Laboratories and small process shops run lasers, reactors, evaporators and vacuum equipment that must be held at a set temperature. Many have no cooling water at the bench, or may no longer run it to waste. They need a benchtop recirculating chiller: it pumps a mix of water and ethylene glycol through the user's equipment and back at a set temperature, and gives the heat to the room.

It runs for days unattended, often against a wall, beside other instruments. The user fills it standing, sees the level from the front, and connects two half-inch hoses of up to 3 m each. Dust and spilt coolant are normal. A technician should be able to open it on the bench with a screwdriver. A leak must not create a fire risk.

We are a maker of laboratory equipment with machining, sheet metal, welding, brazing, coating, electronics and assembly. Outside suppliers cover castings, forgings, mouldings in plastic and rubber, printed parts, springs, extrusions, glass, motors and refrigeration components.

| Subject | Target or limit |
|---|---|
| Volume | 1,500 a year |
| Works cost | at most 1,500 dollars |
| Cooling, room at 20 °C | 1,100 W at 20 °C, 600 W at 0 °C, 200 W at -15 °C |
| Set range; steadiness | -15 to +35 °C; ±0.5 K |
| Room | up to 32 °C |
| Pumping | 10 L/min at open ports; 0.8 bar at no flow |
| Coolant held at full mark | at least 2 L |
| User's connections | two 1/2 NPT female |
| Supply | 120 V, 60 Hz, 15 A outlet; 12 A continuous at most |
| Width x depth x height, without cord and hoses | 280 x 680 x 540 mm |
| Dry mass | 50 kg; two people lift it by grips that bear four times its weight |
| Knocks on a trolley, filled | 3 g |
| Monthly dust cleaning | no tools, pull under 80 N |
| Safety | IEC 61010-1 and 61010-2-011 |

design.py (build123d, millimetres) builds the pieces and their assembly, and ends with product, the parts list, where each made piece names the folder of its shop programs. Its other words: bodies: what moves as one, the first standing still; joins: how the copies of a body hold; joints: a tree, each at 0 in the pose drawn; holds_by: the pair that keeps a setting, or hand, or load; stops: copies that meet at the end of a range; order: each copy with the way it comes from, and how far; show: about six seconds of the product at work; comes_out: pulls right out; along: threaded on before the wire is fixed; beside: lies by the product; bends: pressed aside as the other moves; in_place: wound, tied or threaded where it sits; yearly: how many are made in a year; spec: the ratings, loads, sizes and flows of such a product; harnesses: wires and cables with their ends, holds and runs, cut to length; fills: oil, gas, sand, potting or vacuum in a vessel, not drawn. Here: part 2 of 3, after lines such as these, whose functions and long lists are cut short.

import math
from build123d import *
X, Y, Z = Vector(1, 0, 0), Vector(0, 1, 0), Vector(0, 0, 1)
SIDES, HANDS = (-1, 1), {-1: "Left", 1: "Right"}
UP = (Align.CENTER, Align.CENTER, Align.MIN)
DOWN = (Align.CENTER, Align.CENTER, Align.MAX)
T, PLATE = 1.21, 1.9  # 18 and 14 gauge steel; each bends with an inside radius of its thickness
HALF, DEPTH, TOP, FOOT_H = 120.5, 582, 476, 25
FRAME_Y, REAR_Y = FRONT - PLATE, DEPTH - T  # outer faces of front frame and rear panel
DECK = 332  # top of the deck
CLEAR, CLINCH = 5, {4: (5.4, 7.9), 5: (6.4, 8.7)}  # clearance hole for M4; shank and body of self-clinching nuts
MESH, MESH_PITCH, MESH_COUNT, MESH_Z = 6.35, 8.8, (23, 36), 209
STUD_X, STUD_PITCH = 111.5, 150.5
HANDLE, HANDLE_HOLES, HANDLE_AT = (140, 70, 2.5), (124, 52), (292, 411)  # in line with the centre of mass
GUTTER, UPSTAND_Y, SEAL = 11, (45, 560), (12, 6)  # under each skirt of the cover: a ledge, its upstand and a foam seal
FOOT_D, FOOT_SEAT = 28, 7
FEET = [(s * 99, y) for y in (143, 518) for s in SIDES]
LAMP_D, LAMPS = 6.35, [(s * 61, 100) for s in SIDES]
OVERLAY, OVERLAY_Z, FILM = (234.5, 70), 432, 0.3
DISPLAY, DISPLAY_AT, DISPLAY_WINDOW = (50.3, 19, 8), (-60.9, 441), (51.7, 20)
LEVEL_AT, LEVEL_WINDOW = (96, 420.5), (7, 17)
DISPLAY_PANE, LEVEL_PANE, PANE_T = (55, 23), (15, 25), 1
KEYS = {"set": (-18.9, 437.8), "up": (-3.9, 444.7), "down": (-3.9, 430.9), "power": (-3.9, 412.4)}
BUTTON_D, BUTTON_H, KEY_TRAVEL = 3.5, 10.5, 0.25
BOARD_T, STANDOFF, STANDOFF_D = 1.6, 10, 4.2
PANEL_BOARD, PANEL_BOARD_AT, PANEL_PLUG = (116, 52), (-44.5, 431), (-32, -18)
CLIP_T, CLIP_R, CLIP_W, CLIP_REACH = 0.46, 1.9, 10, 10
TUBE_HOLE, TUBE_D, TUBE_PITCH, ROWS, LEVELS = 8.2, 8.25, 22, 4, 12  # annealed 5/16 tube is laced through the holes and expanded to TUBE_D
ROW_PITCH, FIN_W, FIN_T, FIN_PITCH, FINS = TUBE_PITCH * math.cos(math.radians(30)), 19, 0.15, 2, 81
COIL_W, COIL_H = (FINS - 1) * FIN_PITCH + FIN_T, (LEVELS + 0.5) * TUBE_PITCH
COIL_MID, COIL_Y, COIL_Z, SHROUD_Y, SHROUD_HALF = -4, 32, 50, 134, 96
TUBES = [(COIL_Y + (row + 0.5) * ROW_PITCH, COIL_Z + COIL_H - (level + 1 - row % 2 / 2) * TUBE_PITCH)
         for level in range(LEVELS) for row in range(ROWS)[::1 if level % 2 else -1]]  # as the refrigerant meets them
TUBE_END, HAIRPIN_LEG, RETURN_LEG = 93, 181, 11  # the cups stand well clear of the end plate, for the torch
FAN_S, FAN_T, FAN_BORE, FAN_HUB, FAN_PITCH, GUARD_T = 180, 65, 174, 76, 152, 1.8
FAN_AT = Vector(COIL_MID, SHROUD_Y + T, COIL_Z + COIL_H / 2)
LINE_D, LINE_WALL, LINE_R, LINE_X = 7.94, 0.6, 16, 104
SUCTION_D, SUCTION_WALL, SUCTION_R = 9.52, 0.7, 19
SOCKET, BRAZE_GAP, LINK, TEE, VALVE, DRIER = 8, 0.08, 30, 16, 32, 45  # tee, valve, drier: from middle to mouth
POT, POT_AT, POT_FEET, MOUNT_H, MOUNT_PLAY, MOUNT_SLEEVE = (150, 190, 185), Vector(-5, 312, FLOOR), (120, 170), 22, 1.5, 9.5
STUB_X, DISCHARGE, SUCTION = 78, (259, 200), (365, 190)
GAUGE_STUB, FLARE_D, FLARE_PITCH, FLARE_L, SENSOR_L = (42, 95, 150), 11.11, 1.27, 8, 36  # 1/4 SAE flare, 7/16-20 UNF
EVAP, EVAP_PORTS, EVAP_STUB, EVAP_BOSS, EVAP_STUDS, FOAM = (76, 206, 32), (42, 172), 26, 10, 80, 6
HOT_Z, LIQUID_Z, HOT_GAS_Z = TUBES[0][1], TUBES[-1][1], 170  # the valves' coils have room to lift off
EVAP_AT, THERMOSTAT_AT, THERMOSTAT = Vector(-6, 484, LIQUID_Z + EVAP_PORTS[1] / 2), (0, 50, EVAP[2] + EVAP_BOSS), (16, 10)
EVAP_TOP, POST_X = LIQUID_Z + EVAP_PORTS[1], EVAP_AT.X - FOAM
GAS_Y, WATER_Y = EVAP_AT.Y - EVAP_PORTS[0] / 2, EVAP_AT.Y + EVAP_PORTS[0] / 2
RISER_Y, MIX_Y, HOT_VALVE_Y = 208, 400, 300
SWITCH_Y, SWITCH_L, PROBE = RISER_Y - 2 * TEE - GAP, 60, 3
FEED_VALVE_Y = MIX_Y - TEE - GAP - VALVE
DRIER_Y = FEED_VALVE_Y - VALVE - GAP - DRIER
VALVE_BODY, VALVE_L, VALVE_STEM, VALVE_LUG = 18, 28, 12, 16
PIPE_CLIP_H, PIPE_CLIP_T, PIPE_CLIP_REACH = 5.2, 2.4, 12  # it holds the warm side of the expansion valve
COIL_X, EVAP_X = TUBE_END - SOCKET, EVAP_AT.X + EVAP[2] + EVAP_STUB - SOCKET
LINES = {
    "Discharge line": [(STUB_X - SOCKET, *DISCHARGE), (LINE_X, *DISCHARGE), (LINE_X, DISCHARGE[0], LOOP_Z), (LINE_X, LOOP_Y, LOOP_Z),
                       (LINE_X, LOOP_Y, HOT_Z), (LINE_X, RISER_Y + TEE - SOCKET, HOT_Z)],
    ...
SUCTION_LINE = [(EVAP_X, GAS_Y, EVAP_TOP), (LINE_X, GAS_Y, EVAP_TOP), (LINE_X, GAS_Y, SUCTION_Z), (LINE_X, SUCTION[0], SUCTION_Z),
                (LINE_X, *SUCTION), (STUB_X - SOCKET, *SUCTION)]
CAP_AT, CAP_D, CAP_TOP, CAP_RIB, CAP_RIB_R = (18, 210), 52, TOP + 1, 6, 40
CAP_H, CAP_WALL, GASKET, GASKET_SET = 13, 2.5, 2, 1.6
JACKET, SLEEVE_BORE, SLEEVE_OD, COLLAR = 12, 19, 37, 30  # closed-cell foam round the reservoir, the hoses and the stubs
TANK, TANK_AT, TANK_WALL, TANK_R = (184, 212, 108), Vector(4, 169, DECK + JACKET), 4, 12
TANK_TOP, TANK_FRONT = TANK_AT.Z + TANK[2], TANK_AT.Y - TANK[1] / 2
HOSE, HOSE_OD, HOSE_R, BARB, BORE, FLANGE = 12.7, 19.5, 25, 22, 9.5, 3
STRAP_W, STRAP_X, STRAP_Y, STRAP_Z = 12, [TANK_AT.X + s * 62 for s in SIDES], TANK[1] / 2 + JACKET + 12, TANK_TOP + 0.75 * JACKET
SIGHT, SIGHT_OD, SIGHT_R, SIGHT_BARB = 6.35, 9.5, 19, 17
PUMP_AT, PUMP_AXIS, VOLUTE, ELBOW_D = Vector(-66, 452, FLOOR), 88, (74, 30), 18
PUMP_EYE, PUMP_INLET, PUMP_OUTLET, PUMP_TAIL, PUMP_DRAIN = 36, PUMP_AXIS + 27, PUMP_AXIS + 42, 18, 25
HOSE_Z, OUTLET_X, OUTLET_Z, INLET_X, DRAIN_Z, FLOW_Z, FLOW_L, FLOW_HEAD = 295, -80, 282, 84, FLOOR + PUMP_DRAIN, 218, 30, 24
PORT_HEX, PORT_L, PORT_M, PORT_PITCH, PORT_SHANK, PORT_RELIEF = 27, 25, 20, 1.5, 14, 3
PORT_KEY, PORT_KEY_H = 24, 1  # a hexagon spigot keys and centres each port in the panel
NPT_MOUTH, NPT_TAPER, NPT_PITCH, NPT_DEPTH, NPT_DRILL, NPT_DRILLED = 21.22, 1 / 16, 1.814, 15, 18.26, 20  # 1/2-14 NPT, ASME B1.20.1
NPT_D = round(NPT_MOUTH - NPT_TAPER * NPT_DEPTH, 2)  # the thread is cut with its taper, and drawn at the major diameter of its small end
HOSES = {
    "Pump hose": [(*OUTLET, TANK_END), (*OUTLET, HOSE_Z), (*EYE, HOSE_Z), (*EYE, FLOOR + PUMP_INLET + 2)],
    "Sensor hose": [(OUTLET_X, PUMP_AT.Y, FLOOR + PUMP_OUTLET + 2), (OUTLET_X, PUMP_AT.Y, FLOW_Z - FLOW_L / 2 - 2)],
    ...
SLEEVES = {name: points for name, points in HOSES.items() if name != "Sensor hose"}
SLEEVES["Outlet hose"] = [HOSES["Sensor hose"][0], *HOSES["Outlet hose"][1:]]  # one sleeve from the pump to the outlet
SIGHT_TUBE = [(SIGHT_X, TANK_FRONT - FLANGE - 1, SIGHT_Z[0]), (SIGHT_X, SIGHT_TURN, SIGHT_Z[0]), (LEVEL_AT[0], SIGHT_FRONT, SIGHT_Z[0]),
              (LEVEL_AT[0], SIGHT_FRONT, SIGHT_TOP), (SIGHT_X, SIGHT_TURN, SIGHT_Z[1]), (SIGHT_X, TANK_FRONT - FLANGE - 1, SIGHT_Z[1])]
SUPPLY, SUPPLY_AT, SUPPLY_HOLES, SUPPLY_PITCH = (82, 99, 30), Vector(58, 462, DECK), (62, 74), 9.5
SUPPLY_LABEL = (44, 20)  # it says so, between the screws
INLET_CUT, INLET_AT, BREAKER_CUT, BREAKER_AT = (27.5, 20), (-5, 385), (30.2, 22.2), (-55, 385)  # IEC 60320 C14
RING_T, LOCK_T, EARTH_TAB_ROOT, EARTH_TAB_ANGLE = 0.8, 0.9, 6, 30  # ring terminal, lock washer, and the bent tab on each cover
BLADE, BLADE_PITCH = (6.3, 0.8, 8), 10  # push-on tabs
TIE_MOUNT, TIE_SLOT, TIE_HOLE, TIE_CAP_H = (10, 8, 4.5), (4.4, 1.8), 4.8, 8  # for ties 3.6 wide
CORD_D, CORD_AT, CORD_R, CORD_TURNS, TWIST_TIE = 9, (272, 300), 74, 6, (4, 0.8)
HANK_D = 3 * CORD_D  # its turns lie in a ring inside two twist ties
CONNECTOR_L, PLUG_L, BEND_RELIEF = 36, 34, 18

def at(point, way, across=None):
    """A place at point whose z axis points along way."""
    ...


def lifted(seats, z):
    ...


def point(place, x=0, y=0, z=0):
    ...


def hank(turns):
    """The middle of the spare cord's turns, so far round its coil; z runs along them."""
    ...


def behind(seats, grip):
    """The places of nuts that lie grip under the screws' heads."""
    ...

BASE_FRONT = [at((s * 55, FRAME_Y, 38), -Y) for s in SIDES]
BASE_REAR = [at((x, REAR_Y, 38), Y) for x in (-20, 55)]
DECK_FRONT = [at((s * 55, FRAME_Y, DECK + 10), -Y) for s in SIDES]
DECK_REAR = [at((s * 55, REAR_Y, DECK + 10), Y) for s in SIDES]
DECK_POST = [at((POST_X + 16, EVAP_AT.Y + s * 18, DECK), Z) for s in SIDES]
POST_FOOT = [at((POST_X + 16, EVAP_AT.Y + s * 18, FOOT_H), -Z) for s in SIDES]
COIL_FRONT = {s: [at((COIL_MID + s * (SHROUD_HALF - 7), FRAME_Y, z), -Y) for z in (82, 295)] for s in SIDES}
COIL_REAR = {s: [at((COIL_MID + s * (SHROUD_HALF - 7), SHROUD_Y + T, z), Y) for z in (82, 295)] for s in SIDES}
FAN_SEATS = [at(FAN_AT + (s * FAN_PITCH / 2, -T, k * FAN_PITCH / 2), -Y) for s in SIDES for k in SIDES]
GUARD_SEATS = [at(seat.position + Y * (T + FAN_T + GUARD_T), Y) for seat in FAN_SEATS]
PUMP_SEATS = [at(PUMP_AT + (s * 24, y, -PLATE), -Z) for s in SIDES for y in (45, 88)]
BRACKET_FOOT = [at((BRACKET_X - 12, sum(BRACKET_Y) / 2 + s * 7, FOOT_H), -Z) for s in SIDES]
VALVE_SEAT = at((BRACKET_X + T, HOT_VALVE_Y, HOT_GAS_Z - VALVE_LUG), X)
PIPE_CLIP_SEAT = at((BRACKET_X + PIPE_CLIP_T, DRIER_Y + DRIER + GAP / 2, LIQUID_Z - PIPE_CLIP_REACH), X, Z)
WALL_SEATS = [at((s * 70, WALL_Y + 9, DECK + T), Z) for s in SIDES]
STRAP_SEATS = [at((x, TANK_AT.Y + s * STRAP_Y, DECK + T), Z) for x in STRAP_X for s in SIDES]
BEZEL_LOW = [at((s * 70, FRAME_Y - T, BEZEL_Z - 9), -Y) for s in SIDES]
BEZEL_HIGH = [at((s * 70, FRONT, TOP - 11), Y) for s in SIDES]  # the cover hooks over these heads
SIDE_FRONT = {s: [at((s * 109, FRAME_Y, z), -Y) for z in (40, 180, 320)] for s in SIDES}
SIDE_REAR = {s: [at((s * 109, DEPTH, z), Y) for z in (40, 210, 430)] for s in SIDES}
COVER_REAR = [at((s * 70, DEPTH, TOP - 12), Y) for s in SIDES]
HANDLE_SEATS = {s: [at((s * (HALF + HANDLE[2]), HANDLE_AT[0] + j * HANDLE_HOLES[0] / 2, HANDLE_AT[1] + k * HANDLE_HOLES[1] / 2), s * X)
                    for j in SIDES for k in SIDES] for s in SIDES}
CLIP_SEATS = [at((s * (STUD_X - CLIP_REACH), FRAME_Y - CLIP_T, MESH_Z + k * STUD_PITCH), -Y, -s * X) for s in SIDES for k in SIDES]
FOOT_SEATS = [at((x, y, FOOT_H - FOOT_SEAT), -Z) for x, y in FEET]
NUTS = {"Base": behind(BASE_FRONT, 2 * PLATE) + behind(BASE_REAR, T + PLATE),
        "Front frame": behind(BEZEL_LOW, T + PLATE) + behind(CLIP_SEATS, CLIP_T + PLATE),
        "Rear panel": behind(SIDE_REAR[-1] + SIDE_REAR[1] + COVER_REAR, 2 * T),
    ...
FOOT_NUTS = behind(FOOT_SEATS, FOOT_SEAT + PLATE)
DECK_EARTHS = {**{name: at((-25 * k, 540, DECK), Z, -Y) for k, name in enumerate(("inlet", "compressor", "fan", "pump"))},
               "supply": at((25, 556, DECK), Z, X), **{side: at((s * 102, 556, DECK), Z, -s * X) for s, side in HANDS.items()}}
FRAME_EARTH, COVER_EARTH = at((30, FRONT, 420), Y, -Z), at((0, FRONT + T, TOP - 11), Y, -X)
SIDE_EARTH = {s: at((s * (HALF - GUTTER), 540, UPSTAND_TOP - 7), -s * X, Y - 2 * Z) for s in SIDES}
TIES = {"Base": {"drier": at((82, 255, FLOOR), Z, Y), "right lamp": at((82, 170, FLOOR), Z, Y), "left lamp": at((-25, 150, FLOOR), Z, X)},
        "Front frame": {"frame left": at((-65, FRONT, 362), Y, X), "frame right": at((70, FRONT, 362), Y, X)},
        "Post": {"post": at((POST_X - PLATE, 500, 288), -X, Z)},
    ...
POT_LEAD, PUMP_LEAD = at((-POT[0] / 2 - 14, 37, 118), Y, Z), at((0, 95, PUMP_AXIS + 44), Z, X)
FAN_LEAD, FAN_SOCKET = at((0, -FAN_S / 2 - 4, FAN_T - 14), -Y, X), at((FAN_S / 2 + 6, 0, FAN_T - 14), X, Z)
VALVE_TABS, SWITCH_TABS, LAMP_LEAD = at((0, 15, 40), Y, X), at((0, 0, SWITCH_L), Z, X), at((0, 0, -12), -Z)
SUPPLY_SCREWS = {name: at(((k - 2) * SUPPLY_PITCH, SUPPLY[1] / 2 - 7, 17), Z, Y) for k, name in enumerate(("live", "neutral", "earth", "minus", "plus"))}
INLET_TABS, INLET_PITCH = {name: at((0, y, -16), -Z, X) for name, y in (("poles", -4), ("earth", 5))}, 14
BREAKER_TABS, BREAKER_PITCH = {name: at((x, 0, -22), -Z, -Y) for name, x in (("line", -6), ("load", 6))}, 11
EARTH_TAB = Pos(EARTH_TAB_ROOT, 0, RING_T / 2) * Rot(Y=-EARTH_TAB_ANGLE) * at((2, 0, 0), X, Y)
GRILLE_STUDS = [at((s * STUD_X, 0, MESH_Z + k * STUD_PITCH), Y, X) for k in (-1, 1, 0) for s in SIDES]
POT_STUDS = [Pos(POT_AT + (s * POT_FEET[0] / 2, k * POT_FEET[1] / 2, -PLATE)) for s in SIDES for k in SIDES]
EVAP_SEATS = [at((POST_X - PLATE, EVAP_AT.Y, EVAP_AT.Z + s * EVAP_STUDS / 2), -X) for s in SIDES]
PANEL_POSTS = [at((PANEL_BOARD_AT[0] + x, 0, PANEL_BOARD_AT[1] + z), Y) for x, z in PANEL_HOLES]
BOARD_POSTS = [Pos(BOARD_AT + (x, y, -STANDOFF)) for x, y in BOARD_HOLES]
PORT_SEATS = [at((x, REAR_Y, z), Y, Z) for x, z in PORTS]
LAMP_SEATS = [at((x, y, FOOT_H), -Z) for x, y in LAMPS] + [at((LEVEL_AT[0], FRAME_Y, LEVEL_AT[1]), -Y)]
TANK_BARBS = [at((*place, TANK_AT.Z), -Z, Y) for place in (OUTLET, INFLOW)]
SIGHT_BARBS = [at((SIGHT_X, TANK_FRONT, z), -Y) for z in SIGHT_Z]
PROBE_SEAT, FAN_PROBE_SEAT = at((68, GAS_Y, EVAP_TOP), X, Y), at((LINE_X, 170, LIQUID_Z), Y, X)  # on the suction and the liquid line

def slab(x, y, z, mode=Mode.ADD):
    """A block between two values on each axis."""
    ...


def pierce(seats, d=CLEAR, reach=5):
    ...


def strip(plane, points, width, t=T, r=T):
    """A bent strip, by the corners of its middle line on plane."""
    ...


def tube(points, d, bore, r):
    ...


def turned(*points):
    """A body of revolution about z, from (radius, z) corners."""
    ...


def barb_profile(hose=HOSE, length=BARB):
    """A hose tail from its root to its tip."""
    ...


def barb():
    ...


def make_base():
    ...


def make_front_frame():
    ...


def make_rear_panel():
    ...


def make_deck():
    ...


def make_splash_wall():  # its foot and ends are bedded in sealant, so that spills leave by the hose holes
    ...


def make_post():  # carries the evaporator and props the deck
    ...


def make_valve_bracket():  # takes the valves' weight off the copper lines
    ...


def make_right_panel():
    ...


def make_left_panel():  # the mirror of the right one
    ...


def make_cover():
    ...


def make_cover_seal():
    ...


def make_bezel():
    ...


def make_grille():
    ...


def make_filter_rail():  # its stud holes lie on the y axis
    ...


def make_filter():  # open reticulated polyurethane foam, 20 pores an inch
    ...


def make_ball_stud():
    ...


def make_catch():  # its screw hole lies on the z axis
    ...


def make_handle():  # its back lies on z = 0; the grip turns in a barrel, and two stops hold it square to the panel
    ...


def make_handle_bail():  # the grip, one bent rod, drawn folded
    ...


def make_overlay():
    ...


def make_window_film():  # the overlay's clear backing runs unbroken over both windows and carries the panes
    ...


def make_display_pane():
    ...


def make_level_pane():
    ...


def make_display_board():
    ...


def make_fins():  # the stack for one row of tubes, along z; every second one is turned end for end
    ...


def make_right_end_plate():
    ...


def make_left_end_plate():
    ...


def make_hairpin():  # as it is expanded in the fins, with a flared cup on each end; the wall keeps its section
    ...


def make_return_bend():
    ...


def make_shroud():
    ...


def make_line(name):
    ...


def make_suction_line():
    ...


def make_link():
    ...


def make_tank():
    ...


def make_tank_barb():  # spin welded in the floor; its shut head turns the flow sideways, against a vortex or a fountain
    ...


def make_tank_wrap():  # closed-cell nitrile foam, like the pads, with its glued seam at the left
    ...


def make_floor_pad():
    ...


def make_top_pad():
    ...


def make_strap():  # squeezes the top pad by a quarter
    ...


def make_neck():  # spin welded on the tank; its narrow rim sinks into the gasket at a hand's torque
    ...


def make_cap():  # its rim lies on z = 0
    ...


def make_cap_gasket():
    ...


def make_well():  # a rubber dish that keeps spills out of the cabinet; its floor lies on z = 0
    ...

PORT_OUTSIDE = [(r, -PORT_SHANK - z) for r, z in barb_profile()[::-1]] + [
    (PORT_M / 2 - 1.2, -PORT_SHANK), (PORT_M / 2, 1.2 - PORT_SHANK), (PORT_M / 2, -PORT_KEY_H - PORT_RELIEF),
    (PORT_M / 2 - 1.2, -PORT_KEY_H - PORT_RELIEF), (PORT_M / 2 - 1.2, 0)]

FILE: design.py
def make_port():  # its shoulder lies on z = 0
    cone = NPT_DRILL / 2 * math.tan(math.radians(20))
    with BuildPart() as port:
        with BuildSketch():
            RegularPolygon(PORT_HEX / 2, 6, major_radius=False)
        extrude(amount=PORT_L)
        add(turned((0, 0), (PORT_HEX / 2 + 3, 0), (PORT_HEX / 2 + 3, PORT_L - 2), (PORT_HEX / 2 - 0.5, PORT_L), (0, PORT_L)), mode=Mode.INTERSECT)
        with BuildSketch():
            RegularPolygon(PORT_KEY / 2, 6, major_radius=False)
        extrude(amount=-PORT_KEY_H)
        add(turned((0, -PORT_SHANK - BARB), *PORT_OUTSIDE, (0, 0)))
        add(turned((0, PORT_L), (NPT_D / 2, PORT_L), (NPT_D / 2, PORT_L - NPT_DEPTH), (NPT_DRILL / 2, PORT_L - NPT_DEPTH),
                   (NPT_DRILL / 2, PORT_L - NPT_DRILLED), (0, PORT_L - NPT_DRILLED - cone)), mode=Mode.SUBTRACT)
        pierce([Pos()], BORE, PORT_SHANK + BARB)
    return port.part


# ---- Bought units

def sockets(seats, d, bore):
    """Brazing sockets for tube of d at these mouths."""
    pierce(seats, d + BRAZE_GAP, SOCKET)
    pierce(seats, bore, 2 * SOCKET + 4)


def blades(root, count=1, pitch=BLADE_PITCH):
    """Push-on tabs in a row."""
    with Locations(root), GridLocations(pitch, 0, count, 1):
        Box(*BLADE, align=UP)


def lead_bush(mouth, d):
    """The strain relief in which a unit's own leads leave it."""
    with Locations(mouth):
        Cylinder(d / 2, 7, align=DOWN)


def make_compressor():  # a closed shell
    a, b, h = POT
    stubs = [(at(Vector(STUB_X, *place) - POT_AT, X), d) for place, d in ((DISCHARGE, LINE_D), (SUCTION, SUCTION_D))]
    with BuildPart() as compressor:
        with BuildSketch(Plane.XY.offset(16)):
            Ellipse(a / 2, b / 2)
        extrude(amount=h)
        fillet(compressor.edges().filter_by(GeomType.ELLIPSE), 24)
        with BuildSketch(Plane.XY.offset(95)):  # the weld between the shells
            Ellipse(a / 2 + 3, b / 2 + 3)
        extrude(amount=5)
        with BuildSketch(Plane.XY.offset(14)):
            RectangleRounded(POT_FEET[0] + 28, POT_FEET[1] + 28, 14)
            with GridLocations(*POT_FEET, 2, 2):
                Circle(8, mode=Mode.SUBTRACT)
        extrude(amount=3)
        slab((-a / 2 - 26, -a / 2 + 6), (-32, 32), (105, 165))  # cover of the terminals and start gear
        lead_bush(POT_LEAD, 13)
        for seat, d in stubs:
            with Locations(seat):
                Cylinder(d / 2 + 1, 45, align=DOWN)
            sockets([seat], d, d - 2)
        with Locations(at(GAUGE_STUB, Y), at((-25, b / 2 + 8, GAUGE_STUB[2]), Y)):  # access valves, for the pressure sensor and for charging
            Cylinder(FLARE_D / 2, 40, align=DOWN)
    return compressor.part


def make_compressor_mount():  # it stands free of its sleeve except at the bottom
    r = MOUNT_SLEEVE / 2
    return turned((r, 0), (14, 0), (14, 14), (8, 14), (8, 17), (11, 17), (10, MOUNT_H), (r + 1.25, MOUNT_H), (r + 1.25, 4), (r, 4))


def make_pressure_sensor():  # the floor of its flare nut lies on z = 0
    with BuildPart() as sensor:
        with BuildSketch():
            RegularPolygon(7, 6, major_radius=False)
        extrude(amount=-FLARE_L)
        pierce([Pos()], FLARE_D, FLARE_L)
        Cylinder(8.5, SENSOR_L - FLARE_L, align=UP)
    return sensor.part


def make_fan_frame():  # its inlet face lies on z = 0
    with BuildPart() as frame:
        with BuildSketch(Plane.XY, Plane.XY.offset(FAN_T - 8)):
            RectangleRounded(FAN_S, FAN_S, 12)
        extrude(amount=8)
        Cylinder(FAN_S / 2 - 0.2, FAN_T, align=UP)
        Cylinder(FAN_BORE / 2, FAN_T, align=UP, mode=Mode.SUBTRACT)
        with Locations((0, 0, FAN_T)):
            Cylinder(FAN_HUB / 2, 6, align=DOWN)
            Box(FAN_BORE + 2, 8, 6, align=DOWN)
            Box(8, FAN_BORE + 2, 6, align=DOWN)
        pierce(GridLocations(FAN_PITCH, FAN_PITCH, 2, 2).locations, 4, FAN_T)
        lead_bush(FAN_LEAD, 9)
        with Locations(FAN_SOCKET):  # JST XH, for its probe
            Box(9, 7.5, 7, align=DOWN)
            Box(7.5, 6, 5.2, align=DOWN, mode=Mode.SUBTRACT)
    return frame.part


def make_fan_rotor():  # flat blades
    high = FAN_T - 7
    with BuildPart() as rotor:
        with Locations((0, 0, high / 2)), PolarLocations(FAN_BORE / 3, 5):
            Box(FAN_BORE / 2.5, 66, 1.5, rotation=(-38, 0, 0))
        Cylinder(FAN_BORE / 2 - 2, high, align=UP, mode=Mode.INTERSECT)
        with Locations((0, 0, 1)):
            Cylinder(FAN_HUB / 2, high, align=UP)
    return rotor.part


def make_fan_guard():  # square wires
    with BuildPart() as guard:
        with BuildSketch():
            for r in range(FAN_BORE // 2, FAN_HUB // 2 - 8, -8):
                Circle(r)
                Circle(r - GUARD_T, mode=Mode.SUBTRACT)
            for turn in (45, -45):
                Rectangle(math.hypot(FAN_PITCH, FAN_PITCH), 2 * GUARD_T, rotation=turn)
            with GridLocations(FAN_PITCH, FAN_PITCH, 2, 2):
                Circle(CLEAR / 2 + GUARD_T)
                Circle(CLEAR / 2, mode=Mode.SUBTRACT)
        extrude(amount=GUARD_T)
    return guard.part


def make_evaporator():  # its back lies on z = 0; refrigerant at -x, coolant at +x
    x, y = EVAP_PORTS[0] / 2, EVAP_PORTS[1] / 2
    with BuildPart() as plates:
        with BuildSketch():
            RectangleRounded(*EVAP[:2], 16)
        extrude(amount=EVAP[2])
        for s, d in ((-1, LINE_D), (1, SUCTION_D)):
            with Locations((0, s * EVAP_STUDS / 2)):
                Cylinder(9, FOAM, align=DOWN)
                Cylinder(3, FOAM + 12, align=DOWN)
            with Locations((-x, s * y, EVAP[2])):
                Cylinder(7, EVAP_STUB, align=UP)
            pierce([Pos(-x, s * y, EVAP[2] + EVAP_STUB)], d + BRAZE_GAP, SOCKET)
            with Locations((x, s * y, EVAP[2])):
                Cylinder(9, EVAP_BOSS, align=UP)
            with Locations((x, s * y, EVAP[2] + EVAP_BOSS)):
                add(barb())
        with Locations(THERMOSTAT_AT):
            Cylinder(THERMOSTAT[0] / 2, EVAP_BOSS, align=DOWN)
            Cylinder(2, 8, align=DOWN, mode=Mode.SUBTRACT)
        for s, d in ((-1, 6.5), (1, BORE)):  # each medium's channels as one
            pierce([Pos(s * x, k * y, EVAP[2] + 8) for k in SIDES], d, 26)
            slab((s * x - 8, s * x + 8), (-y - 6, y + 6), (8, 24), Mode.SUBTRACT)
    return plates.part


def make_evaporator_foam():
    with BuildPart() as foam:
        with BuildSketch(Plane.XY.offset(-FOAM)):
            RectangleRounded(EVAP[0] + 2 * FOAM, EVAP[1] + 2 * FOAM, 16 + FOAM)
        extrude(amount=EVAP[2] + 2 * FOAM)
        for x, length, d in ((-EVAP_PORTS[0] / 2, EVAP_STUB, 14), (EVAP_PORTS[0] / 2, EVAP_BOSS, 18)):  # collars on the stubs
            with Locations(*[(x, s * EVAP_PORTS[1] / 2, EVAP[2]) for s in SIDES]):
                Cylinder(COLLAR / 2, length, align=UP)
                Cylinder(d / 2, length, align=UP, mode=Mode.SUBTRACT)
        with Locations((*THERMOSTAT_AT[:2], EVAP[2])):
            Cylinder(COLLAR / 2, EVAP_BOSS + THERMOSTAT[1], align=UP)
            Cylinder(THERMOSTAT[0] / 2, EVAP_BOSS + THERMOSTAT[1], align=UP, mode=Mode.SUBTRACT)
        with BuildSketch():
            RectangleRounded(*EVAP[:2], 16)
        extrude(amount=EVAP[2], mode=Mode.SUBTRACT)
        pierce([Pos(0, s * EVAP_STUDS / 2) for s in SIDES], 18, FOAM)
    return foam.part


def make_thermostat():  # its M4 stud points down
    (d, h), stud = THERMOSTAT, 6
    return turned((0, -stud), (2, -stud), (2, 0), (d / 2, 0), (d / 2, h), (0, h))


def make_feed_foam():  # from the expansion valve to the evaporator, and some way up the bypass
    valve, d = Vector(LINE_X, FEED_VALVE_Y, LIQUID_Z), LINE_D + 2 * FOAM + 2
    run = [valve - Y * (VALVE_L / 2 + FOAM), LINES["Feed line"][1], (EVAP_X + SOCKET, GAS_Y, LIQUID_Z)]
    with BuildPart() as foam:
        for out, across, mode in ((FOAM - 1, d, Mode.ADD), (0, LINE_D, Mode.SUBTRACT)):
            with Locations(valve):
                Box(VALVE_BODY + 2 * out, VALVE_L + 2 * out, VALVE_BODY + 2 * out, mode=mode)
            add(tube(run, across, 0, LINE_R), mode=mode)
            with Locations((LINE_X, MIX_Y, LIQUID_Z)):
                Cylinder(across / 2 - 0.05, 45, align=UP, mode=mode)
        with Locations(valve):
            Cylinder(VALVE_STEM / 2, VALVE_BODY, align=UP, mode=Mode.SUBTRACT)
    return foam.part


def make_suction_foam():  # wound thicker over the probe
    run = [(EVAP_X + SOCKET, GAS_Y, EVAP_TOP), *SUCTION_LINE[1:]]
    with BuildPart() as foam:
        add(tube(run, SUCTION_D + 2 * FOAM, 0, SUCTION_R))
        with Locations(at(run[0], X)):
            Cylinder(COLLAR / 2, 30, align=UP)
        add(tube(run, SUCTION_D, 0, SUCTION_R), mode=Mode.SUBTRACT)
        with Locations(PROBE_SEAT):
            Cylinder(SUCTION_D / 2 + PROBE, 12, mode=Mode.SUBTRACT)
        pierce([PROBE_SEAT * at(-X * COLLAR / 2, X)], 4, COLLAR / 2 - SUCTION_D / 2)  # the probe's lead comes out here
    return foam.part


def make_tee():  # the run lies along z, the branch along x
    mouths = [at(way * TEE, way) for way in (Z, -Z, X)]
    with BuildPart() as tee:
        Cylinder(5, 2 * TEE)
        with Locations(mouths[2]):
            Cylinder(4.9, TEE, align=DOWN)
        pierce(mouths, LINE_D + BRAZE_GAP, SOCKET)
        Cylinder(3.4, 2 * TEE, mode=Mode.SUBTRACT)
        pierce(mouths[2:], 6.6, TEE)
    return tee.part


def make_valve(lug):  # flow along y, coil on top; drawn open
    mouths = [at(s * Y * VALVE, s * Y) for s in SIDES]
    with BuildPart() as valve:
        Box(VALVE_BODY, VALVE_L, VALVE_BODY)
        if lug:
            slab((-PIPE_CLIP_H, T - PIPE_CLIP_H), (-8, 8), (-VALVE_LUG - 7, 0))
            pierce([at((-PIPE_CLIP_H, 0, -VALVE_LUG), X)])
        Cylinder(5, 2 * VALVE, rotation=(90, 0, 0))
        Cylinder(VALVE_STEM / 2, 16, align=UP)
        with Locations((0, 0, 16)):
            Cylinder(13, 34, align=UP)
        with Locations(VALVE_TABS):
            Box(2 * BLADE_PITCH, 8, 8, align=DOWN)
        blades(VALVE_TABS, 2)
        pierce(mouths, LINE_D + BRAZE_GAP, SOCKET)
        pierce(mouths, 4, VALVE + 1)
    return valve.part


def make_pipe_clip():  # its screw hole lies on the z axis, and its legs are drawn shut
    axis = at((PIPE_CLIP_REACH, 0, PIPE_CLIP_H), Y)
    with BuildPart() as clip:
        with Locations(axis):
            Cylinder(PIPE_CLIP_H - 0.05, 10)
        slab((-5, PIPE_CLIP_REACH), (-5, 5), (0, PIPE_CLIP_T))
        pierce([axis], LINE_D - 0.04)
        pierce([Pos()], 4.4)
    return clip.part


def make_drier():
    half = [(5, DRIER), (5, DRIER - 10), (12, DRIER - 20)]
    with BuildPart() as drier:
        add(turned((3, DRIER), *half, *[(r, -z) for r, z in half[::-1]], (3, -DRIER)))
        pierce([Pos(0, 0, s * DRIER) for s in SIDES], LINE_D + BRAZE_GAP, SOCKET)
        with Locations(at((8, 0, -15), X)):  # the high side's access valve with its cap
            add(turned((0, 0), (3.2, 0), (3.2, 30), (7, 30), (7, 45), (0, 45)))
    return drier.part


def make_pressure_switch():
    with BuildPart() as switch:
        add(turned((0, 0), (LINE_D / 2, 0), (LINE_D / 2, SWITCH_L - 30), (9, SWITCH_L - 28), (9, SWITCH_L), (0, SWITCH_L)))
        blades(SWITCH_TABS, 2)
    return switch.part


def make_probe(d):  # its spring clip lies round the z axis
    r = d / 2
    with BuildPart() as probe:
        Cylinder(r + 0.4, 12)
        slab((-r - PROBE, 0), (-1.25, 1.25), (-6, 6))
        slab((r / 2, d), (-d, d), (-6, 6), Mode.SUBTRACT)
        Cylinder(r - 0.04, 12, mode=Mode.SUBTRACT)
    return probe.part


PUMP_BARBS = [at((0, -PUMP_EYE, PUMP_INLET), Z), at((OUTLET_X - PUMP_AT.X, 0, PUMP_OUTLET), Z), at((0, PUMP_TAIL, PUMP_DRAIN), Y)]
PUMP_WAYS = [[(0, 0, PUMP_AXIS), (0, -PUMP_EYE, PUMP_AXIS), PUMP_BARBS[0].position], [(OUTLET_X - PUMP_AT.X, 0, PUMP_AXIS), PUMP_BARBS[1].position],
             [(0, 0, PUMP_AXIS), (0, 0, PUMP_DRAIN), PUMP_BARBS[2].position]]  # eye, outlet and drain


def pump_body():
    r, half = (size / 2 for size in VOLUTE)
    with BuildPart() as body:
        with Locations(at((0, 0, PUMP_AXIS), Y)):
            add(turned((0, -half), (r, -half), (r, half), (28, half), (28, 28), (38, 28), (38, 114), (34, 118), (0, 118)))
        for way in PUMP_WAYS:
            add(tube(way, ELBOW_D, 0, 12))
    return body.part


def make_pump():  # its two legs stand on z = 0, the motor towards +y
    with BuildPart() as pump:
        add(pump_body())
        for s in SIDES:
            slab((s * 20, s * 28), (40, 95), (0, PUMP_AXIS))
        with Locations(*PUMP_BARBS):
            add(barb())
        lead_bush(PUMP_LEAD, 9)
        pierce([at((0, 0, PUMP_AXIS), Y)], 60, 8)  # the impeller's room
        for way in PUMP_WAYS:
            add(tube(way, BORE, 0, 12), mode=Mode.SUBTRACT)
        pierce([Pos(-PUMP_AT) * seat for seat in PUMP_SEATS], 4, 10)
    return pump.part


def make_pump_foam():  # round the head and its elbows
    r = ELBOW_D / 2 + FOAM
    with BuildPart() as foam:
        with Locations(at((0, 0, PUMP_AXIS), Y)):
            Cylinder(VOLUTE[0] / 2 + FOAM, VOLUTE[1] + 2 * FOAM)
        slab((-r, r), (-PUMP_EYE - r, 0), (PUMP_AXIS - r, PUMP_INLET))
        slab((-r, r), (-r, PUMP_TAIL), (PUMP_DRAIN - r, PUMP_AXIS))
        with Locations(PUMP_BARBS[1]):
            Cylinder(r, PUMP_OUTLET - PUMP_AXIS, align=DOWN)
        with Locations(*PUMP_BARBS):
            Cylinder(SLEEVE_OD / 2, BARB, align=UP, mode=Mode.SUBTRACT)
        add(pump_body(), mode=Mode.SUBTRACT)
    return foam.part


def make_flow_sensor():
    with BuildPart() as sensor:
        Cylinder(11, FLOW_L)
        slab((0, FLOW_HEAD), (-9, 9), (-10, 10))  # its head looks inward, away from the louvres and the mains wires
        with Locations(*[at(s * Z * FLOW_L / 2, s * Z) for s in SIDES]):
            add(barb())
        pierce([Pos()], BORE, FLOW_L)
    return sensor.part


def make_sight_barb():
    return turned((2, -TANK_WALL), (2.9, -TANK_WALL), (2.9, 0), (5, 0), (5, FLANGE),
                  *[(r, z + FLANGE) for r, z in barb_profile(SIGHT, SIGHT_BARB)], (2, SIGHT_BARB + FLANGE))


def make_hose(name):
    return tube(HOSES[name], HOSE_OD, HOSE, HOSE_R)


def hose_ends(points, inset):
    """The places that lie so far in from a hose's two ends."""
    ends = [(Vector(end), (Vector(near) - end).normalized()) for end, near in (points[:2], points[:-3:-1])]
    return [at(end + way * inset, way) for end, way in ends]


def make_sleeve(name):
    first, last = (place.position for place in hose_ends(SLEEVES[name], -2))
    with BuildPart() as sleeve:
        add(tube([first, *SLEEVES[name][1:-1], last], SLEEVE_OD, SLEEVE_BORE, HOSE_R))
        if name == "Outlet hose":  # slit for the flow sensor's head
            with Locations((OUTLET_X, PUMP_AT.Y, FLOW_Z)):
                Box(SLEEVE_OD, 18, 20, align=(Align.MIN, Align.CENTER, Align.CENTER), mode=Mode.SUBTRACT)
    return sleeve.part


def make_ear_clamp(d, bore):  # closed, it squeezes the hose's wall by a fifth
    r = d / 2 - (d - bore) / 10
    with BuildPart() as clamp:
        Cylinder(r + 0.5, 6)
        slab((0, r + 3), (-2.5, 2.5), (-3, 3))
        Cylinder(r, 6, mode=Mode.SUBTRACT)
    return clamp.part


def make_drain_plug():  # its taper is left out
    with BuildPart() as plug:
        Cylinder(NPT_D / 2, 10, align=DOWN)
        with BuildSketch():
            RegularPolygon(4.76, 6, major_radius=False)
        extrude(amount=-6, mode=Mode.SUBTRACT)
    return plug.part


def make_foot():  # its top lies on z = 0
    r = FOOT_D / 2
    with BuildPart() as foot:
        with PolarLocations(0, 6, angular_range=180):  # ribs
            Box(FOOT_D, 2.4, FOOT_H, align=DOWN)
        Cone(r - 2.5, r, FOOT_H, align=DOWN, mode=Mode.INTERSECT)
        Cone(r - 4, r - 1.5, FOOT_H, align=DOWN)
        pierce([Pos()], 5.4, FOOT_H)
        pierce([Pos(0, 0, -FOOT_H)], 11, FOOT_H - FOOT_SEAT)
    return foot.part


def make_lamp():  # snaps into 14 gauge
    r = LAMP_D / 2
    return turned((0, 5), (1.5, 4.6), (2.5, 3), (2.5, 1.5), (r + 1, 1.5), (r + 1, 0), (r - 0.05, 0), (r - 0.05, -PLATE - 0.1),
                  (r + 0.35, -PLATE - 0.1), (r - 0.4, -7), (r - 0.4, -12), (0, -12))


def make_bush(hole, bore, rim, t):
    with BuildPart() as grommet:
        with Locations((0, 0, 1), (0, 0, -t - 1)):
            Cylinder(rim / 2, 2)
        fillet(grommet.edges(), 0.8)
        Cylinder(hole / 2, t, align=DOWN)
        pierce([Pos()], bore)
    return grommet.part


def make_push_bush(hole, bore, rim, t):  # its tapered lip is pushed through the hole from above
    r = hole / 2
    return turned((bore / 2 + 0.8, 2), (rim / 2 - 0.8, 2), (rim / 2, 0), (r, 0), (r, -t), (r + 1, -t), (r - 1, -t - 3), (bore / 2, -t - 3), (bore / 2, 1.2))


def make_digits():
    with BuildPart() as digits:
        with Locations((0, 0, DISPLAY[2] - 2)):
            Box(DISPLAY[0] - 2, DISPLAY[1] - 2, 1, align=UP)
        with BuildSketch(Plane.XY.offset(DISPLAY[2] - 1)), GridLocations(12.7, 0, 4, 1):
            with Locations(*[(0.9 * k, 6.4 * k) for k in (-1, 0, 1)]):
                Rectangle(4.8, 1.3)
            with Locations(*[(3.3 * s + 0.45 * k, 3.2 * k) for s in SIDES for k in SIDES]):
                Rectangle(1.3, 4.8, rotation=-8)
            with Locations((4.4, -6.4)):
                Circle(0.6)
        extrude(amount=1)
    return digits.part


def make_display():
    with BuildPart() as display:
        Box(*DISPLAY, align=UP)
        add(make_digits(), mode=Mode.SUBTRACT)
    return display.part


def make_key_switch():
    with BuildPart() as body:
        Box(6, 6, 3.5, align=UP)
        with GridLocations(7, 4.5, 2, 2):
            Box(2, 0.7, 0.3, align=UP)
        pierce([Pos(0, 0, 3.5)], BUTTON_D + 0.1, 0.8 + KEY_TRAVEL)
    return body.part


def make_key_button():
    return turned((0, 2.7), (BUTTON_D / 2, 2.7), (BUTTON_D / 2, BUTTON_H), (0, BUTTON_H))


def make_supply():  # terminals at +y
    w, length, h = SUPPLY
    with BuildPart() as supply:
        Box(w, length, h, align=UP)
        slab((-w / 2, w / 2), (length / 2 - 17, length / 2), (6, h), Mode.SUBTRACT)
        with Locations((0, -8, h)), GridLocations(9, 9, 8, 8):
            Cylinder(2.5, 2, mode=Mode.SUBTRACT)
        pierce(GridLocations(*SUPPLY_HOLES, 2, 2).locations, 3, 4)
    return supply.part


def make_supply_terminals():
    with BuildPart() as terminals:
        with Locations((0, SUPPLY[1] / 2 - 8, 6)):
            Box(5 * SUPPLY_PITCH, 15, 11, align=UP)
            with GridLocations(SUPPLY_PITCH, 0, 6, 1):
                Box(1.5, 15, 19, align=UP)
        with Locations(*lifted(SUPPLY_SCREWS.values(), RING_T)):
            add(make_screw(3.5, 4))
    return terminals.part


def make_supply_label():
    with BuildPart() as label:
        Box(*SUPPLY_LABEL, FILM, align=UP)
    return label.part


def snap_body(cut, depth, rim):
    """The housing of a part that snaps into the rear panel, whose outside lies on z = 0."""
    end = cut[0] / 2
    with BuildPart() as body:
        Box(cut[0] + 3, cut[1] + 3, rim, align=UP)
        Box(cut[0] - 0.3, cut[1] - 0.3, depth, align=DOWN)
        with BuildSketch(Plane.XZ):
            Polygon((end - 0.5, -T - 0.1), (end + 0.6, -T - 0.1), (end - 0.5, -9), align=None)
            mirror(about=Plane.YZ)
        extrude(amount=4, both=True)
    return body.part


C14 = [(-12.3, -8.3), (12.3, -8.3), (12.3, 3.3), (7.3, 8.3), (-7.3, 8.3), (-12.3, 3.3)]  # IEC 60320
C14_PINS = [(-7, -2), (7, -2), (0, 2)]  # live, neutral and earth, as one looks into the inlet


def make_inlet():
    with BuildPart() as inlet:
        add(snap_body(INLET_CUT, 16, 3))
        with BuildSketch(Plane.XY.offset(3)):
            Polygon(*C14, align=None)
        extrude(amount=-16.5, mode=Mode.SUBTRACT)
        with Locations(*[(x, y, 1) for x, y in C14_PINS]):
            Box(2, 4, 16, align=DOWN)
        blades(INLET_TABS["poles"], 2, INLET_PITCH)
        blades(INLET_TABS["earth"])
    return inlet.part


def make_breaker():
    with BuildPart() as housing:
        add(snap_body(BREAKER_CUT, 22, 2.2))
        Box(BREAKER_CUT[0] - 3, BREAKER_CUT[1] - 3, 14, mode=Mode.SUBTRACT)
        for root in BREAKER_TABS.values():
            blades(root, 2, BREAKER_PITCH)
    return housing.part


def make_rocker():
    with BuildPart() as rocker:
        with BuildSketch(Plane.XZ):
            Polygon((-12.5, 6.5), (0, 3), (12.5, 3), (12.5, -1), (-11.5, -1), align=None)
        extrude(amount=BREAKER_CUT[1] / 2 - 1.55, both=True)
    return rocker.part

def make_earth_tab():  # its stud hole lies on the z axis
    with BuildPart() as tab:
        add(strip(Plane.XZ, [(0, RING_T / 2), (EARTH_TAB_ROOT, RING_T / 2), tuple(point(EARTH_TAB, z=BLADE[2]))[::2]], BLADE[0], RING_T, RING_T))
        Cylinder(4.3, RING_T, align=UP)
        pierce([Pos()], 4.3)
    return tab.part


def make_tie_mount(t=None):  # under z = 0 it snaps into a sheet t thick, or is pushed onto an M4 stud; the wires run along x
    r = TIE_HOLE / 2
    with BuildPart() as mount:
        Box(*TIE_MOUNT, align=UP)
        with Locations((0, 0, TIE_MOUNT[2] / 2)):
            Box(TIE_SLOT[0], TIE_MOUNT[1], TIE_SLOT[1], mode=Mode.SUBTRACT)
        if t:
            add(turned((0, 0), (r - 0.3, 0), (r - 0.3, -t - 0.15), (r + 0.4, -t - 0.15), (r - 1, -t - 4), (0, -t - 4)))
            slab((-0.6, 0.6), (-r - 1, r + 1), (-t - 4, 0), Mode.SUBTRACT)
        else:
            add(turned((0, 0), (4, 0), (4, -TIE_CAP_H), (2.6, -TIE_CAP_H), (2, 0.6 - TIE_CAP_H), (2, -1), (0, -1)))
    return mount.part


def cord_end(w, h, length):
    """A moulded body from z = 0 with its bend relief."""
    with BuildPart() as body:
        for z, size in ((0, (w, h)), (0.6 * length, (w, h)), (length, (16, 15))):
            with BuildSketch(Plane.XY.offset(z)):
                RectangleRounded(*size, 5)
        loft(ruled=True)
        Cylinder(CORD_D / 2 + 1.5, length + BEND_RELIEF, align=UP)
    return body.part


def make_connector():  # IEC 60320 C13; its contacts grip the pins
    with BuildPart() as connector:
        add(cord_end(30, 22, CONNECTOR_L))
        with BuildSketch():
            Polygon(*C14, align=None)
            offset(amount=-0.3, kind=Kind.INTERSECTION)
            with Locations(*C14_PINS):
                Rectangle(1.96, 3.96, mode=Mode.SUBTRACT)
        extrude(amount=-16)
    return connector.part


def make_plug():
    return cord_end(30, 30, PLUG_L)


def make_twist_tie():  # without its twisted ends
    with BuildPart() as band:
        Cylinder(HANK_D / 2 + TWIST_TIE[1], TWIST_TIE[0])
        Cylinder(HANK_D / 2, TWIST_TIE[0], mode=Mode.SUBTRACT)
    return band.part


def make_plug_pins():  # NEMA 5-15P
    with BuildPart() as pins:
        with Locations((-5, -6.35), (-5, 6.35)):
            Box(6.35, 1.5, 17.5, align=DOWN)
        with Locations((6.9, 0)):
            Cylinder(2.4, 20.6, align=DOWN)
    return pins.part


def make_screw(d, length):  # pan head, cross recess
    head, high = {3: (5.6, 2.4), 3.5: (6.6, 2.9), 4: (8, 3.1), 5: (9.5, 3.7)}[d]
    with BuildPart() as screw:
        add(turned((0, -length), (d / 2, -length), (d / 2, 0), (head / 2, 0), (head / 2, 0.45 * high), (0.3 * head, high), (0, high)))
        with Locations((0, 0, high)), PolarLocations(0, 2, angular_range=180):
            Box(d, d / 5, high, mode=Mode.SUBTRACT)
    return screw.part


def make_hex_screw():  # ISO 4017 M4 x 8
    with BuildPart() as screw:
        with BuildSketch():
            RegularPolygon(3.5, 6, major_radius=False)
        extrude(amount=2.8)
        Cylinder(2, 8, align=DOWN)
    return screw.part


def make_nut(d, flats, high, collar=0):
    with BuildPart() as nut:
        with BuildSketch():
            RegularPolygon(flats / 2, 6, major_radius=False)
        extrude(amount=high)
        Cylinder(0.45 * flats, high + collar, align=UP)
        pierce([Pos()], d, 2 * high)
    return nut.part


def make_clinch_nut(d):
    shank, body = (size / 2 for size in CLINCH[d])
    return turned((d / 2, -0.9), (shank, -0.9), (shank, 0), (body, 0), (body, 2), (d / 2, 2))


def make_round(d, length, bore=0):  # studs, standoffs, sleeves and washers, without heads and splits
    return turned((bore / 2, 0), (d / 2, 0), (d / 2, length), (bore / 2, length))


# ---- Places in the cabinet

def on_front(x, z, y):
    return at((x, y, z), -Y, X)


def u_places(pairs, x, way):
    return [at((x, (a[0] + b[0]) / 2, (a[1] + b[1]) / 2), way, (0, b[0] - a[0], b[1] - a[1])) for a, b in pairs]


SCREWS = {"base front": BASE_FRONT, "coil front": COIL_FRONT[-1] + COIL_FRONT[1], "shroud": COIL_REAR[-1] + COIL_REAR[1],
          "post": POST_FOOT, "bracket": BRACKET_FOOT, "base rear": BASE_REAR, "deck front": DECK_FRONT, "deck rear": DECK_REAR, "deck post": DECK_POST,
          "straps": STRAP_SEATS, "wall": WALL_SEATS, "bezel low": BEZEL_LOW, "bezel high": BEZEL_HIGH, "side front": SIDE_FRONT[-1] + SIDE_FRONT[1],
          "side rear": SIDE_REAR[-1] + SIDE_REAR[1], "cover": COVER_REAR, "catches": CLIP_SEATS,
          "left handle": HANDLE_SEATS[-1], "right handle": HANDLE_SEATS[1]}
SCREW_SEATS = [seat for seats in SCREWS.values() for seat in seats]
CLINCHED = [(sheet, place) for sheet, places in NUTS.items() for place in places]
COVER_EARTHS = {"Left panel": SIDE_EARTH[-1], "Right panel": SIDE_EARTH[1], "Cover": COVER_EARTH}
EARTHS = [*[("Deck", seat) for seat in DECK_EARTHS.values()], ("Front frame", FRAME_EARTH), *COVER_EARTHS.items()]
LOCKS, PLATES = lifted([seat for sheet, seat in EARTHS], RING_T), ("Base", "Front frame", "Post", "Valve bracket")  # these are 14 gauge
MOUNTS = {kind: {name: seat for sheet, seats in TIES.items() if (sheet in PLATES) == thick for name, seat in seats.items()}
          for kind, thick in (("Tie mount", False), ("Long tie mount", True))}
FAN_PLACE, SWITCH_PLACE = at(FAN_AT, Y, X), at((LINE_X, SWITCH_Y, HOT_Z - TEE + SOCKET), -Z, X)
FEED_VALVE_PLACE, HOT_VALVE_PLACE, FLOW_PLACE = Pos(LINE_X, FEED_VALVE_Y, LIQUID_Z), Pos(LINE_X, HOT_VALVE_Y, HOT_GAS_Z), Pos(OUTLET_X, PUMP_AT.Y, FLOW_Z)
EVAP_PLACE = at(EVAP_AT, X, Y)
THERMOSTAT_PLACE, SENSOR_PLACE = EVAP_PLACE * Pos(THERMOSTAT_AT), at(POT_AT + GAUGE_STUB, Y)
HANDLE_PLACES = [at((s * HALF, *HANDLE_AT), s * X, s * Y) for s in SIDES]
INLET_PLACE, BREAKER_PLACE = (at((x, REAR_Y, z), Y, -X) for x, z in (INLET_AT, BREAKER_AT))
CONNECTORS = [INLET_PLACE * Pos(0, 0, 3), at((136, 412, 11), (0.7, -0.7, 0), (0.7, 0.7, 0))]
TWIST_TIES = [hank(turns) for turns in (0, 0.5)]
PLUG_PLACES = [at((560, 720, 15), -X, Y), at((250, 196, 15), (-0.85, 0.5, 0), (0.5, 0.85, 0))]
CAP_Z, MOUNT_TOPS = CAP_TOP - CAP_H, lifted(POT_STUDS, PLATE + MOUNT_H + MOUNT_PLAY)

if __name__ == "__main__":
    screw, small_screw, short_screw, foot_screw = make_screw(4, 6), make_screw(3, 6), make_screw(3, 3), make_screw(5, 12)
    nut, lock_nut, port_nut = make_nut(4, 7, 3.2), make_nut(6, 10, 5.2, 1.8), make_nut(PORT_M, 30, 10)
    fins, hairpin, return_bend, link, tee = make_fins(), make_hairpin(), make_return_bend(), make_link(), make_tee()
    handle, port, catch, ball_stud, foot = make_handle(), make_port(), make_catch(), make_ball_stud(), make_foot()
    hose_clamp, standoff = make_ear_clamp(HOSE_OD, HOSE), make_round(STANDOFF_D, STANDOFF, 3)
    motor_screw, clinch_nut = make_screw(4, 8), make_clinch_nut(4)
    assembly = Compound(children=[
        make_base(),  # Base-1
        make_front_frame(),  # Front frame-1
        make_rear_panel(),  # Rear panel-1
        make_deck(),  # Deck-1
        make_splash_wall(),  # Splash wall-1
        make_post(),  # Post-1
        make_valve_bracket(),  # Valve bracket-1
        make_right_panel(),  # Right panel-1
        make_left_panel(),  # Left panel-1
        make_cover(),  # Cover-1
        *[Pos(s * (HALF - GUTTER + T / 2), 0, TOP - T) * make_cover_seal() for s in SIDES],  # Cover seal
        make_bezel(),  # Bezel-1
        *[place * handle for place in HANDLE_PLACES],  # Handle
        *[place * make_handle_bail() for place in HANDLE_PLACES],  # Handle bail
        *[Pos(x, y, FOOT_H) * foot for x, y in FEET],  # Foot
        *[seat * foot_screw for seat in FOOT_SEATS],  # Foot screw
        *[place * make_clinch_nut(5) for place in FOOT_NUTS],  # Foot nut
        *[seat * screw for seat in SCREW_SEATS],  # Screw
        *[place * clinch_nut for sheet, place in CLINCHED],  # Clinch nut
        *[seat * motor_screw for seat in FAN_SEATS + GUARD_SEATS + [VALVE_SEAT, PIPE_CLIP_SEAT]],  # Motor screw, thread lock
        *[seat * make_hex_screw() for seat in PUMP_SEATS],  # Pump screw, thread lock
        make_grille(),  # Grille-1
        *[seat * make_round(4, 8) for seat in GRILLE_STUDS],  # Grille stud
        at((0, T, MESH_Z), Y, X) * make_filter(),  # Filter-1
        *[at((s * STUD_X, T, MESH_Z), Y, s * X) * make_filter_rail() for s in SIDES],  # Filter rail
        *[seat * ball_stud for seat in lifted(GRILLE_STUDS[:4], 2 * T)],  # Ball stud
        *[seat * nut for seat in lifted(GRILLE_STUDS[4:], 2 * T)],  # Nut
        *[seat * catch for seat in lifted(CLIP_SEATS, -CLIP_T)],  # Catch
        on_front(0, OVERLAY_Z, -FILM) * make_overlay(),  # Overlay-1
        on_front(0, OVERLAY_Z, 0) * make_window_film(),  # Window film-1
        on_front(*DISPLAY_AT, PANE_T) * make_display_pane(),  # Display pane-1
        on_front(*LEVEL_AT, PANE_T) * make_level_pane(),  # Level pane-1
        on_front(*PANEL_BOARD_AT, STANDOFF + BOARD_T) * make_display_board(),  # Display board-1
        on_front(*DISPLAY_AT, STANDOFF) * make_display(),  # Display-1
        on_front(*DISPLAY_AT, STANDOFF) * make_digits(),  # Display digits-1
        *[on_front(*place, STANDOFF) * make_key_switch() for place in KEYS.values()],  # Key switch
        *[on_front(*place, STANDOFF) * make_key_button() for place in KEYS.values()],  # Key button
        *[seat * standoff for seat in PANEL_POSTS + BOARD_POSTS],  # Standoff
        *[seat * small_screw for seat in lifted(PANEL_POSTS + BOARD_POSTS, STANDOFF + BOARD_T)],  # Board screw
        *[seat * make_lamp() for seat in LAMP_SEATS],  # Blue lamp
        *[at((COIL_MID - COIL_W / 2, COIL_Y + (row + 0.5) * ROW_PITCH, FAN_AT.Z), X, -Y if row % 2 else Y) * fins for row in range(ROWS)],  # Fins
        make_right_end_plate(),  # Right end plate-1
        make_left_end_plate(),  # Left end plate-1
        *[place * hairpin for place in u_places(zip(TUBES[::2], TUBES[1::2]), TUBE_END, -X)],  # Hairpin
        *[place * return_bend for place in u_places(zip(TUBES[1::2], TUBES[2::2]), COIL_X, X)],  # Return bend
        make_shroud(),  # Shroud-1
        FAN_PLACE * make_fan_frame(),  # Fan frame-1
        FAN_PLACE * make_fan_rotor(),  # Fan rotor-1
        at(FAN_AT + Y * FAN_T, Y, X) * make_fan_guard(),  # Fan guard-1
        Pos(POT_AT) * make_compressor(),  # Compressor-1
        *[seat * make_round(6, 35) for seat in POT_STUDS],  # Compressor stud
        *[seat * make_compressor_mount() for seat in lifted(POT_STUDS, PLATE)],  # Compressor mount
        *[seat * make_round(MOUNT_SLEEVE, MOUNT_H + MOUNT_PLAY, 6.5) for seat in lifted(POT_STUDS, PLATE)],  # Mount sleeve
        *[seat * make_round(18, 1.6, 6.4) for seat in MOUNT_TOPS],  # Mount washer
        *[seat * lock_nut for seat in lifted(MOUNT_TOPS, 1.6) + EVAP_SEATS],  # Lock nut
        SENSOR_PLACE * make_pressure_sensor(),  # Pressure sensor-1
        THERMOSTAT_PLACE * make_thermostat(),  # Thermostat-1
        EVAP_PLACE * make_evaporator(),  # Evaporator-1
        EVAP_PLACE * make_evaporator_foam(),  # Evaporator foam-1
        make_line("Discharge line"),  # Discharge line-1
        make_line("Condenser line"),  # Condenser line-1
        make_line("Liquid line"),  # Liquid line-1
        make_line("Feed line"),  # Feed line-1
        make_line("Hot gas line"),  # Hot gas line-1
        make_line("Bypass line"),  # Bypass line-1
        make_suction_line(),  # Suction line-1
        make_suction_foam(),  # Suction foam-1
        make_feed_foam(),  # Feed foam-1
        at((LINE_X, SWITCH_Y + TEE - SOCKET, HOT_Z), Y) * link,  # Link-1
        at((LINE_X, DRIER_Y + DRIER - SOCKET, LIQUID_Z), Y) * link,  # Link-2
        at((LINE_X, FEED_VALVE_Y + VALVE - SOCKET, LIQUID_Z), Y) * link,  # Link-3
        at((LINE_X, RISER_Y, HOT_Z), Y, -Z) * tee,  # Tee-1
        at((LINE_X, SWITCH_Y, HOT_Z), Y, -Z) * tee,  # Tee-2
        at((LINE_X, MIX_Y, LIQUID_Z), Y, Z) * tee,  # Tee-3
        SWITCH_PLACE * make_pressure_switch(),  # Pressure switch-1
        at((LINE_X, DRIER_Y, LIQUID_Z), Y, Z) * make_drier(),  # Drier-1
        FEED_VALVE_PLACE * make_valve(lug=False),  # Expansion valve-1
        HOT_VALVE_PLACE * make_valve(lug=True),  # Hot gas valve-1
        PIPE_CLIP_SEAT * Pos(0, 0, -PIPE_CLIP_T) * make_pipe_clip(),  # Pipe clip-1
        PROBE_SEAT * make_probe(SUCTION_D),  # Pipe probe-1
        FAN_PROBE_SEAT * make_probe(LINE_D),  # Fan probe-1
        make_tank(),  # Tank-1
        Pos(*CAP_AT, TANK_TOP) * make_neck(),  # Neck-1
        Pos(*CAP_AT, CAP_Z) * make_cap(),  # Cap-1
        Pos(*CAP_AT, CAP_TOP - CAP_WALL - GASKET) * make_cap_gasket(),  # Cap gasket-1
        Pos(*CAP_AT, TANK_TOP + FLANGE) * make_well(),  # Well-1
        *[seat * make_tank_barb() for seat in TANK_BARBS],  # Tank barb
        *[seat * make_sight_barb() for seat in SIGHT_BARBS],  # Sight barb
        make_tank_wrap(),  # Tank wrap-1
        Pos(TANK_AT - Z * JACKET) * make_floor_pad(),  # Floor pad-1
        Pos(TANK_AT + Z * TANK[2]) * make_top_pad(),  # Top pad-1
        *[Pos(x, TANK_AT.Y, DECK) * make_strap() for x in STRAP_X],  # Strap
        tube(SIGHT_TUBE, SIGHT_OD, SIGHT, SIGHT_R),  # Sight tube-1
        *[place * make_ear_clamp(SIGHT_OD, SIGHT) for place in hose_ends(SIGHT_TUBE, 5)],  # Sight clamp
        Pos(PUMP_AT) * make_pump(),  # Pump-1
        Pos(PUMP_AT) * make_pump_foam(),  # Pump foam-1
        FLOW_PLACE * make_flow_sensor(),  # Flow sensor-1
        make_hose("Pump hose"),  # Pump hose-1
        make_hose("Sensor hose"),  # Sensor hose-1
        make_hose("Outlet hose"),  # Outlet hose-1
        make_hose("Inlet hose"),  # Inlet hose-1
        make_hose("Return hose"),  # Return hose-1
        make_hose("Drain hose"),  # Drain hose-1
        *[place * hose_clamp for points in HOSES.values() for place in hose_ends(points, 8)],  # Hose clamp
        make_sleeve("Pump hose"),  # Pump hose foam-1
        make_sleeve("Outlet hose"),  # Outlet hose foam-1
        make_sleeve("Inlet hose"),  # Inlet hose foam-1
        make_sleeve("Return hose"),  # Return hose foam-1
        make_sleeve("Drain hose"),  # Drain hose foam-1
        *[seat * make_round(35 + 2 * FOAM, 20, 35) for seat in behind(PORT_SEATS, T)],  # Port foam
        *[seat * port for seat in PORT_SEATS],  # Port
        *[seat * port_nut for seat in lifted(PORT_SEATS, -T - 10)],  # Port nut
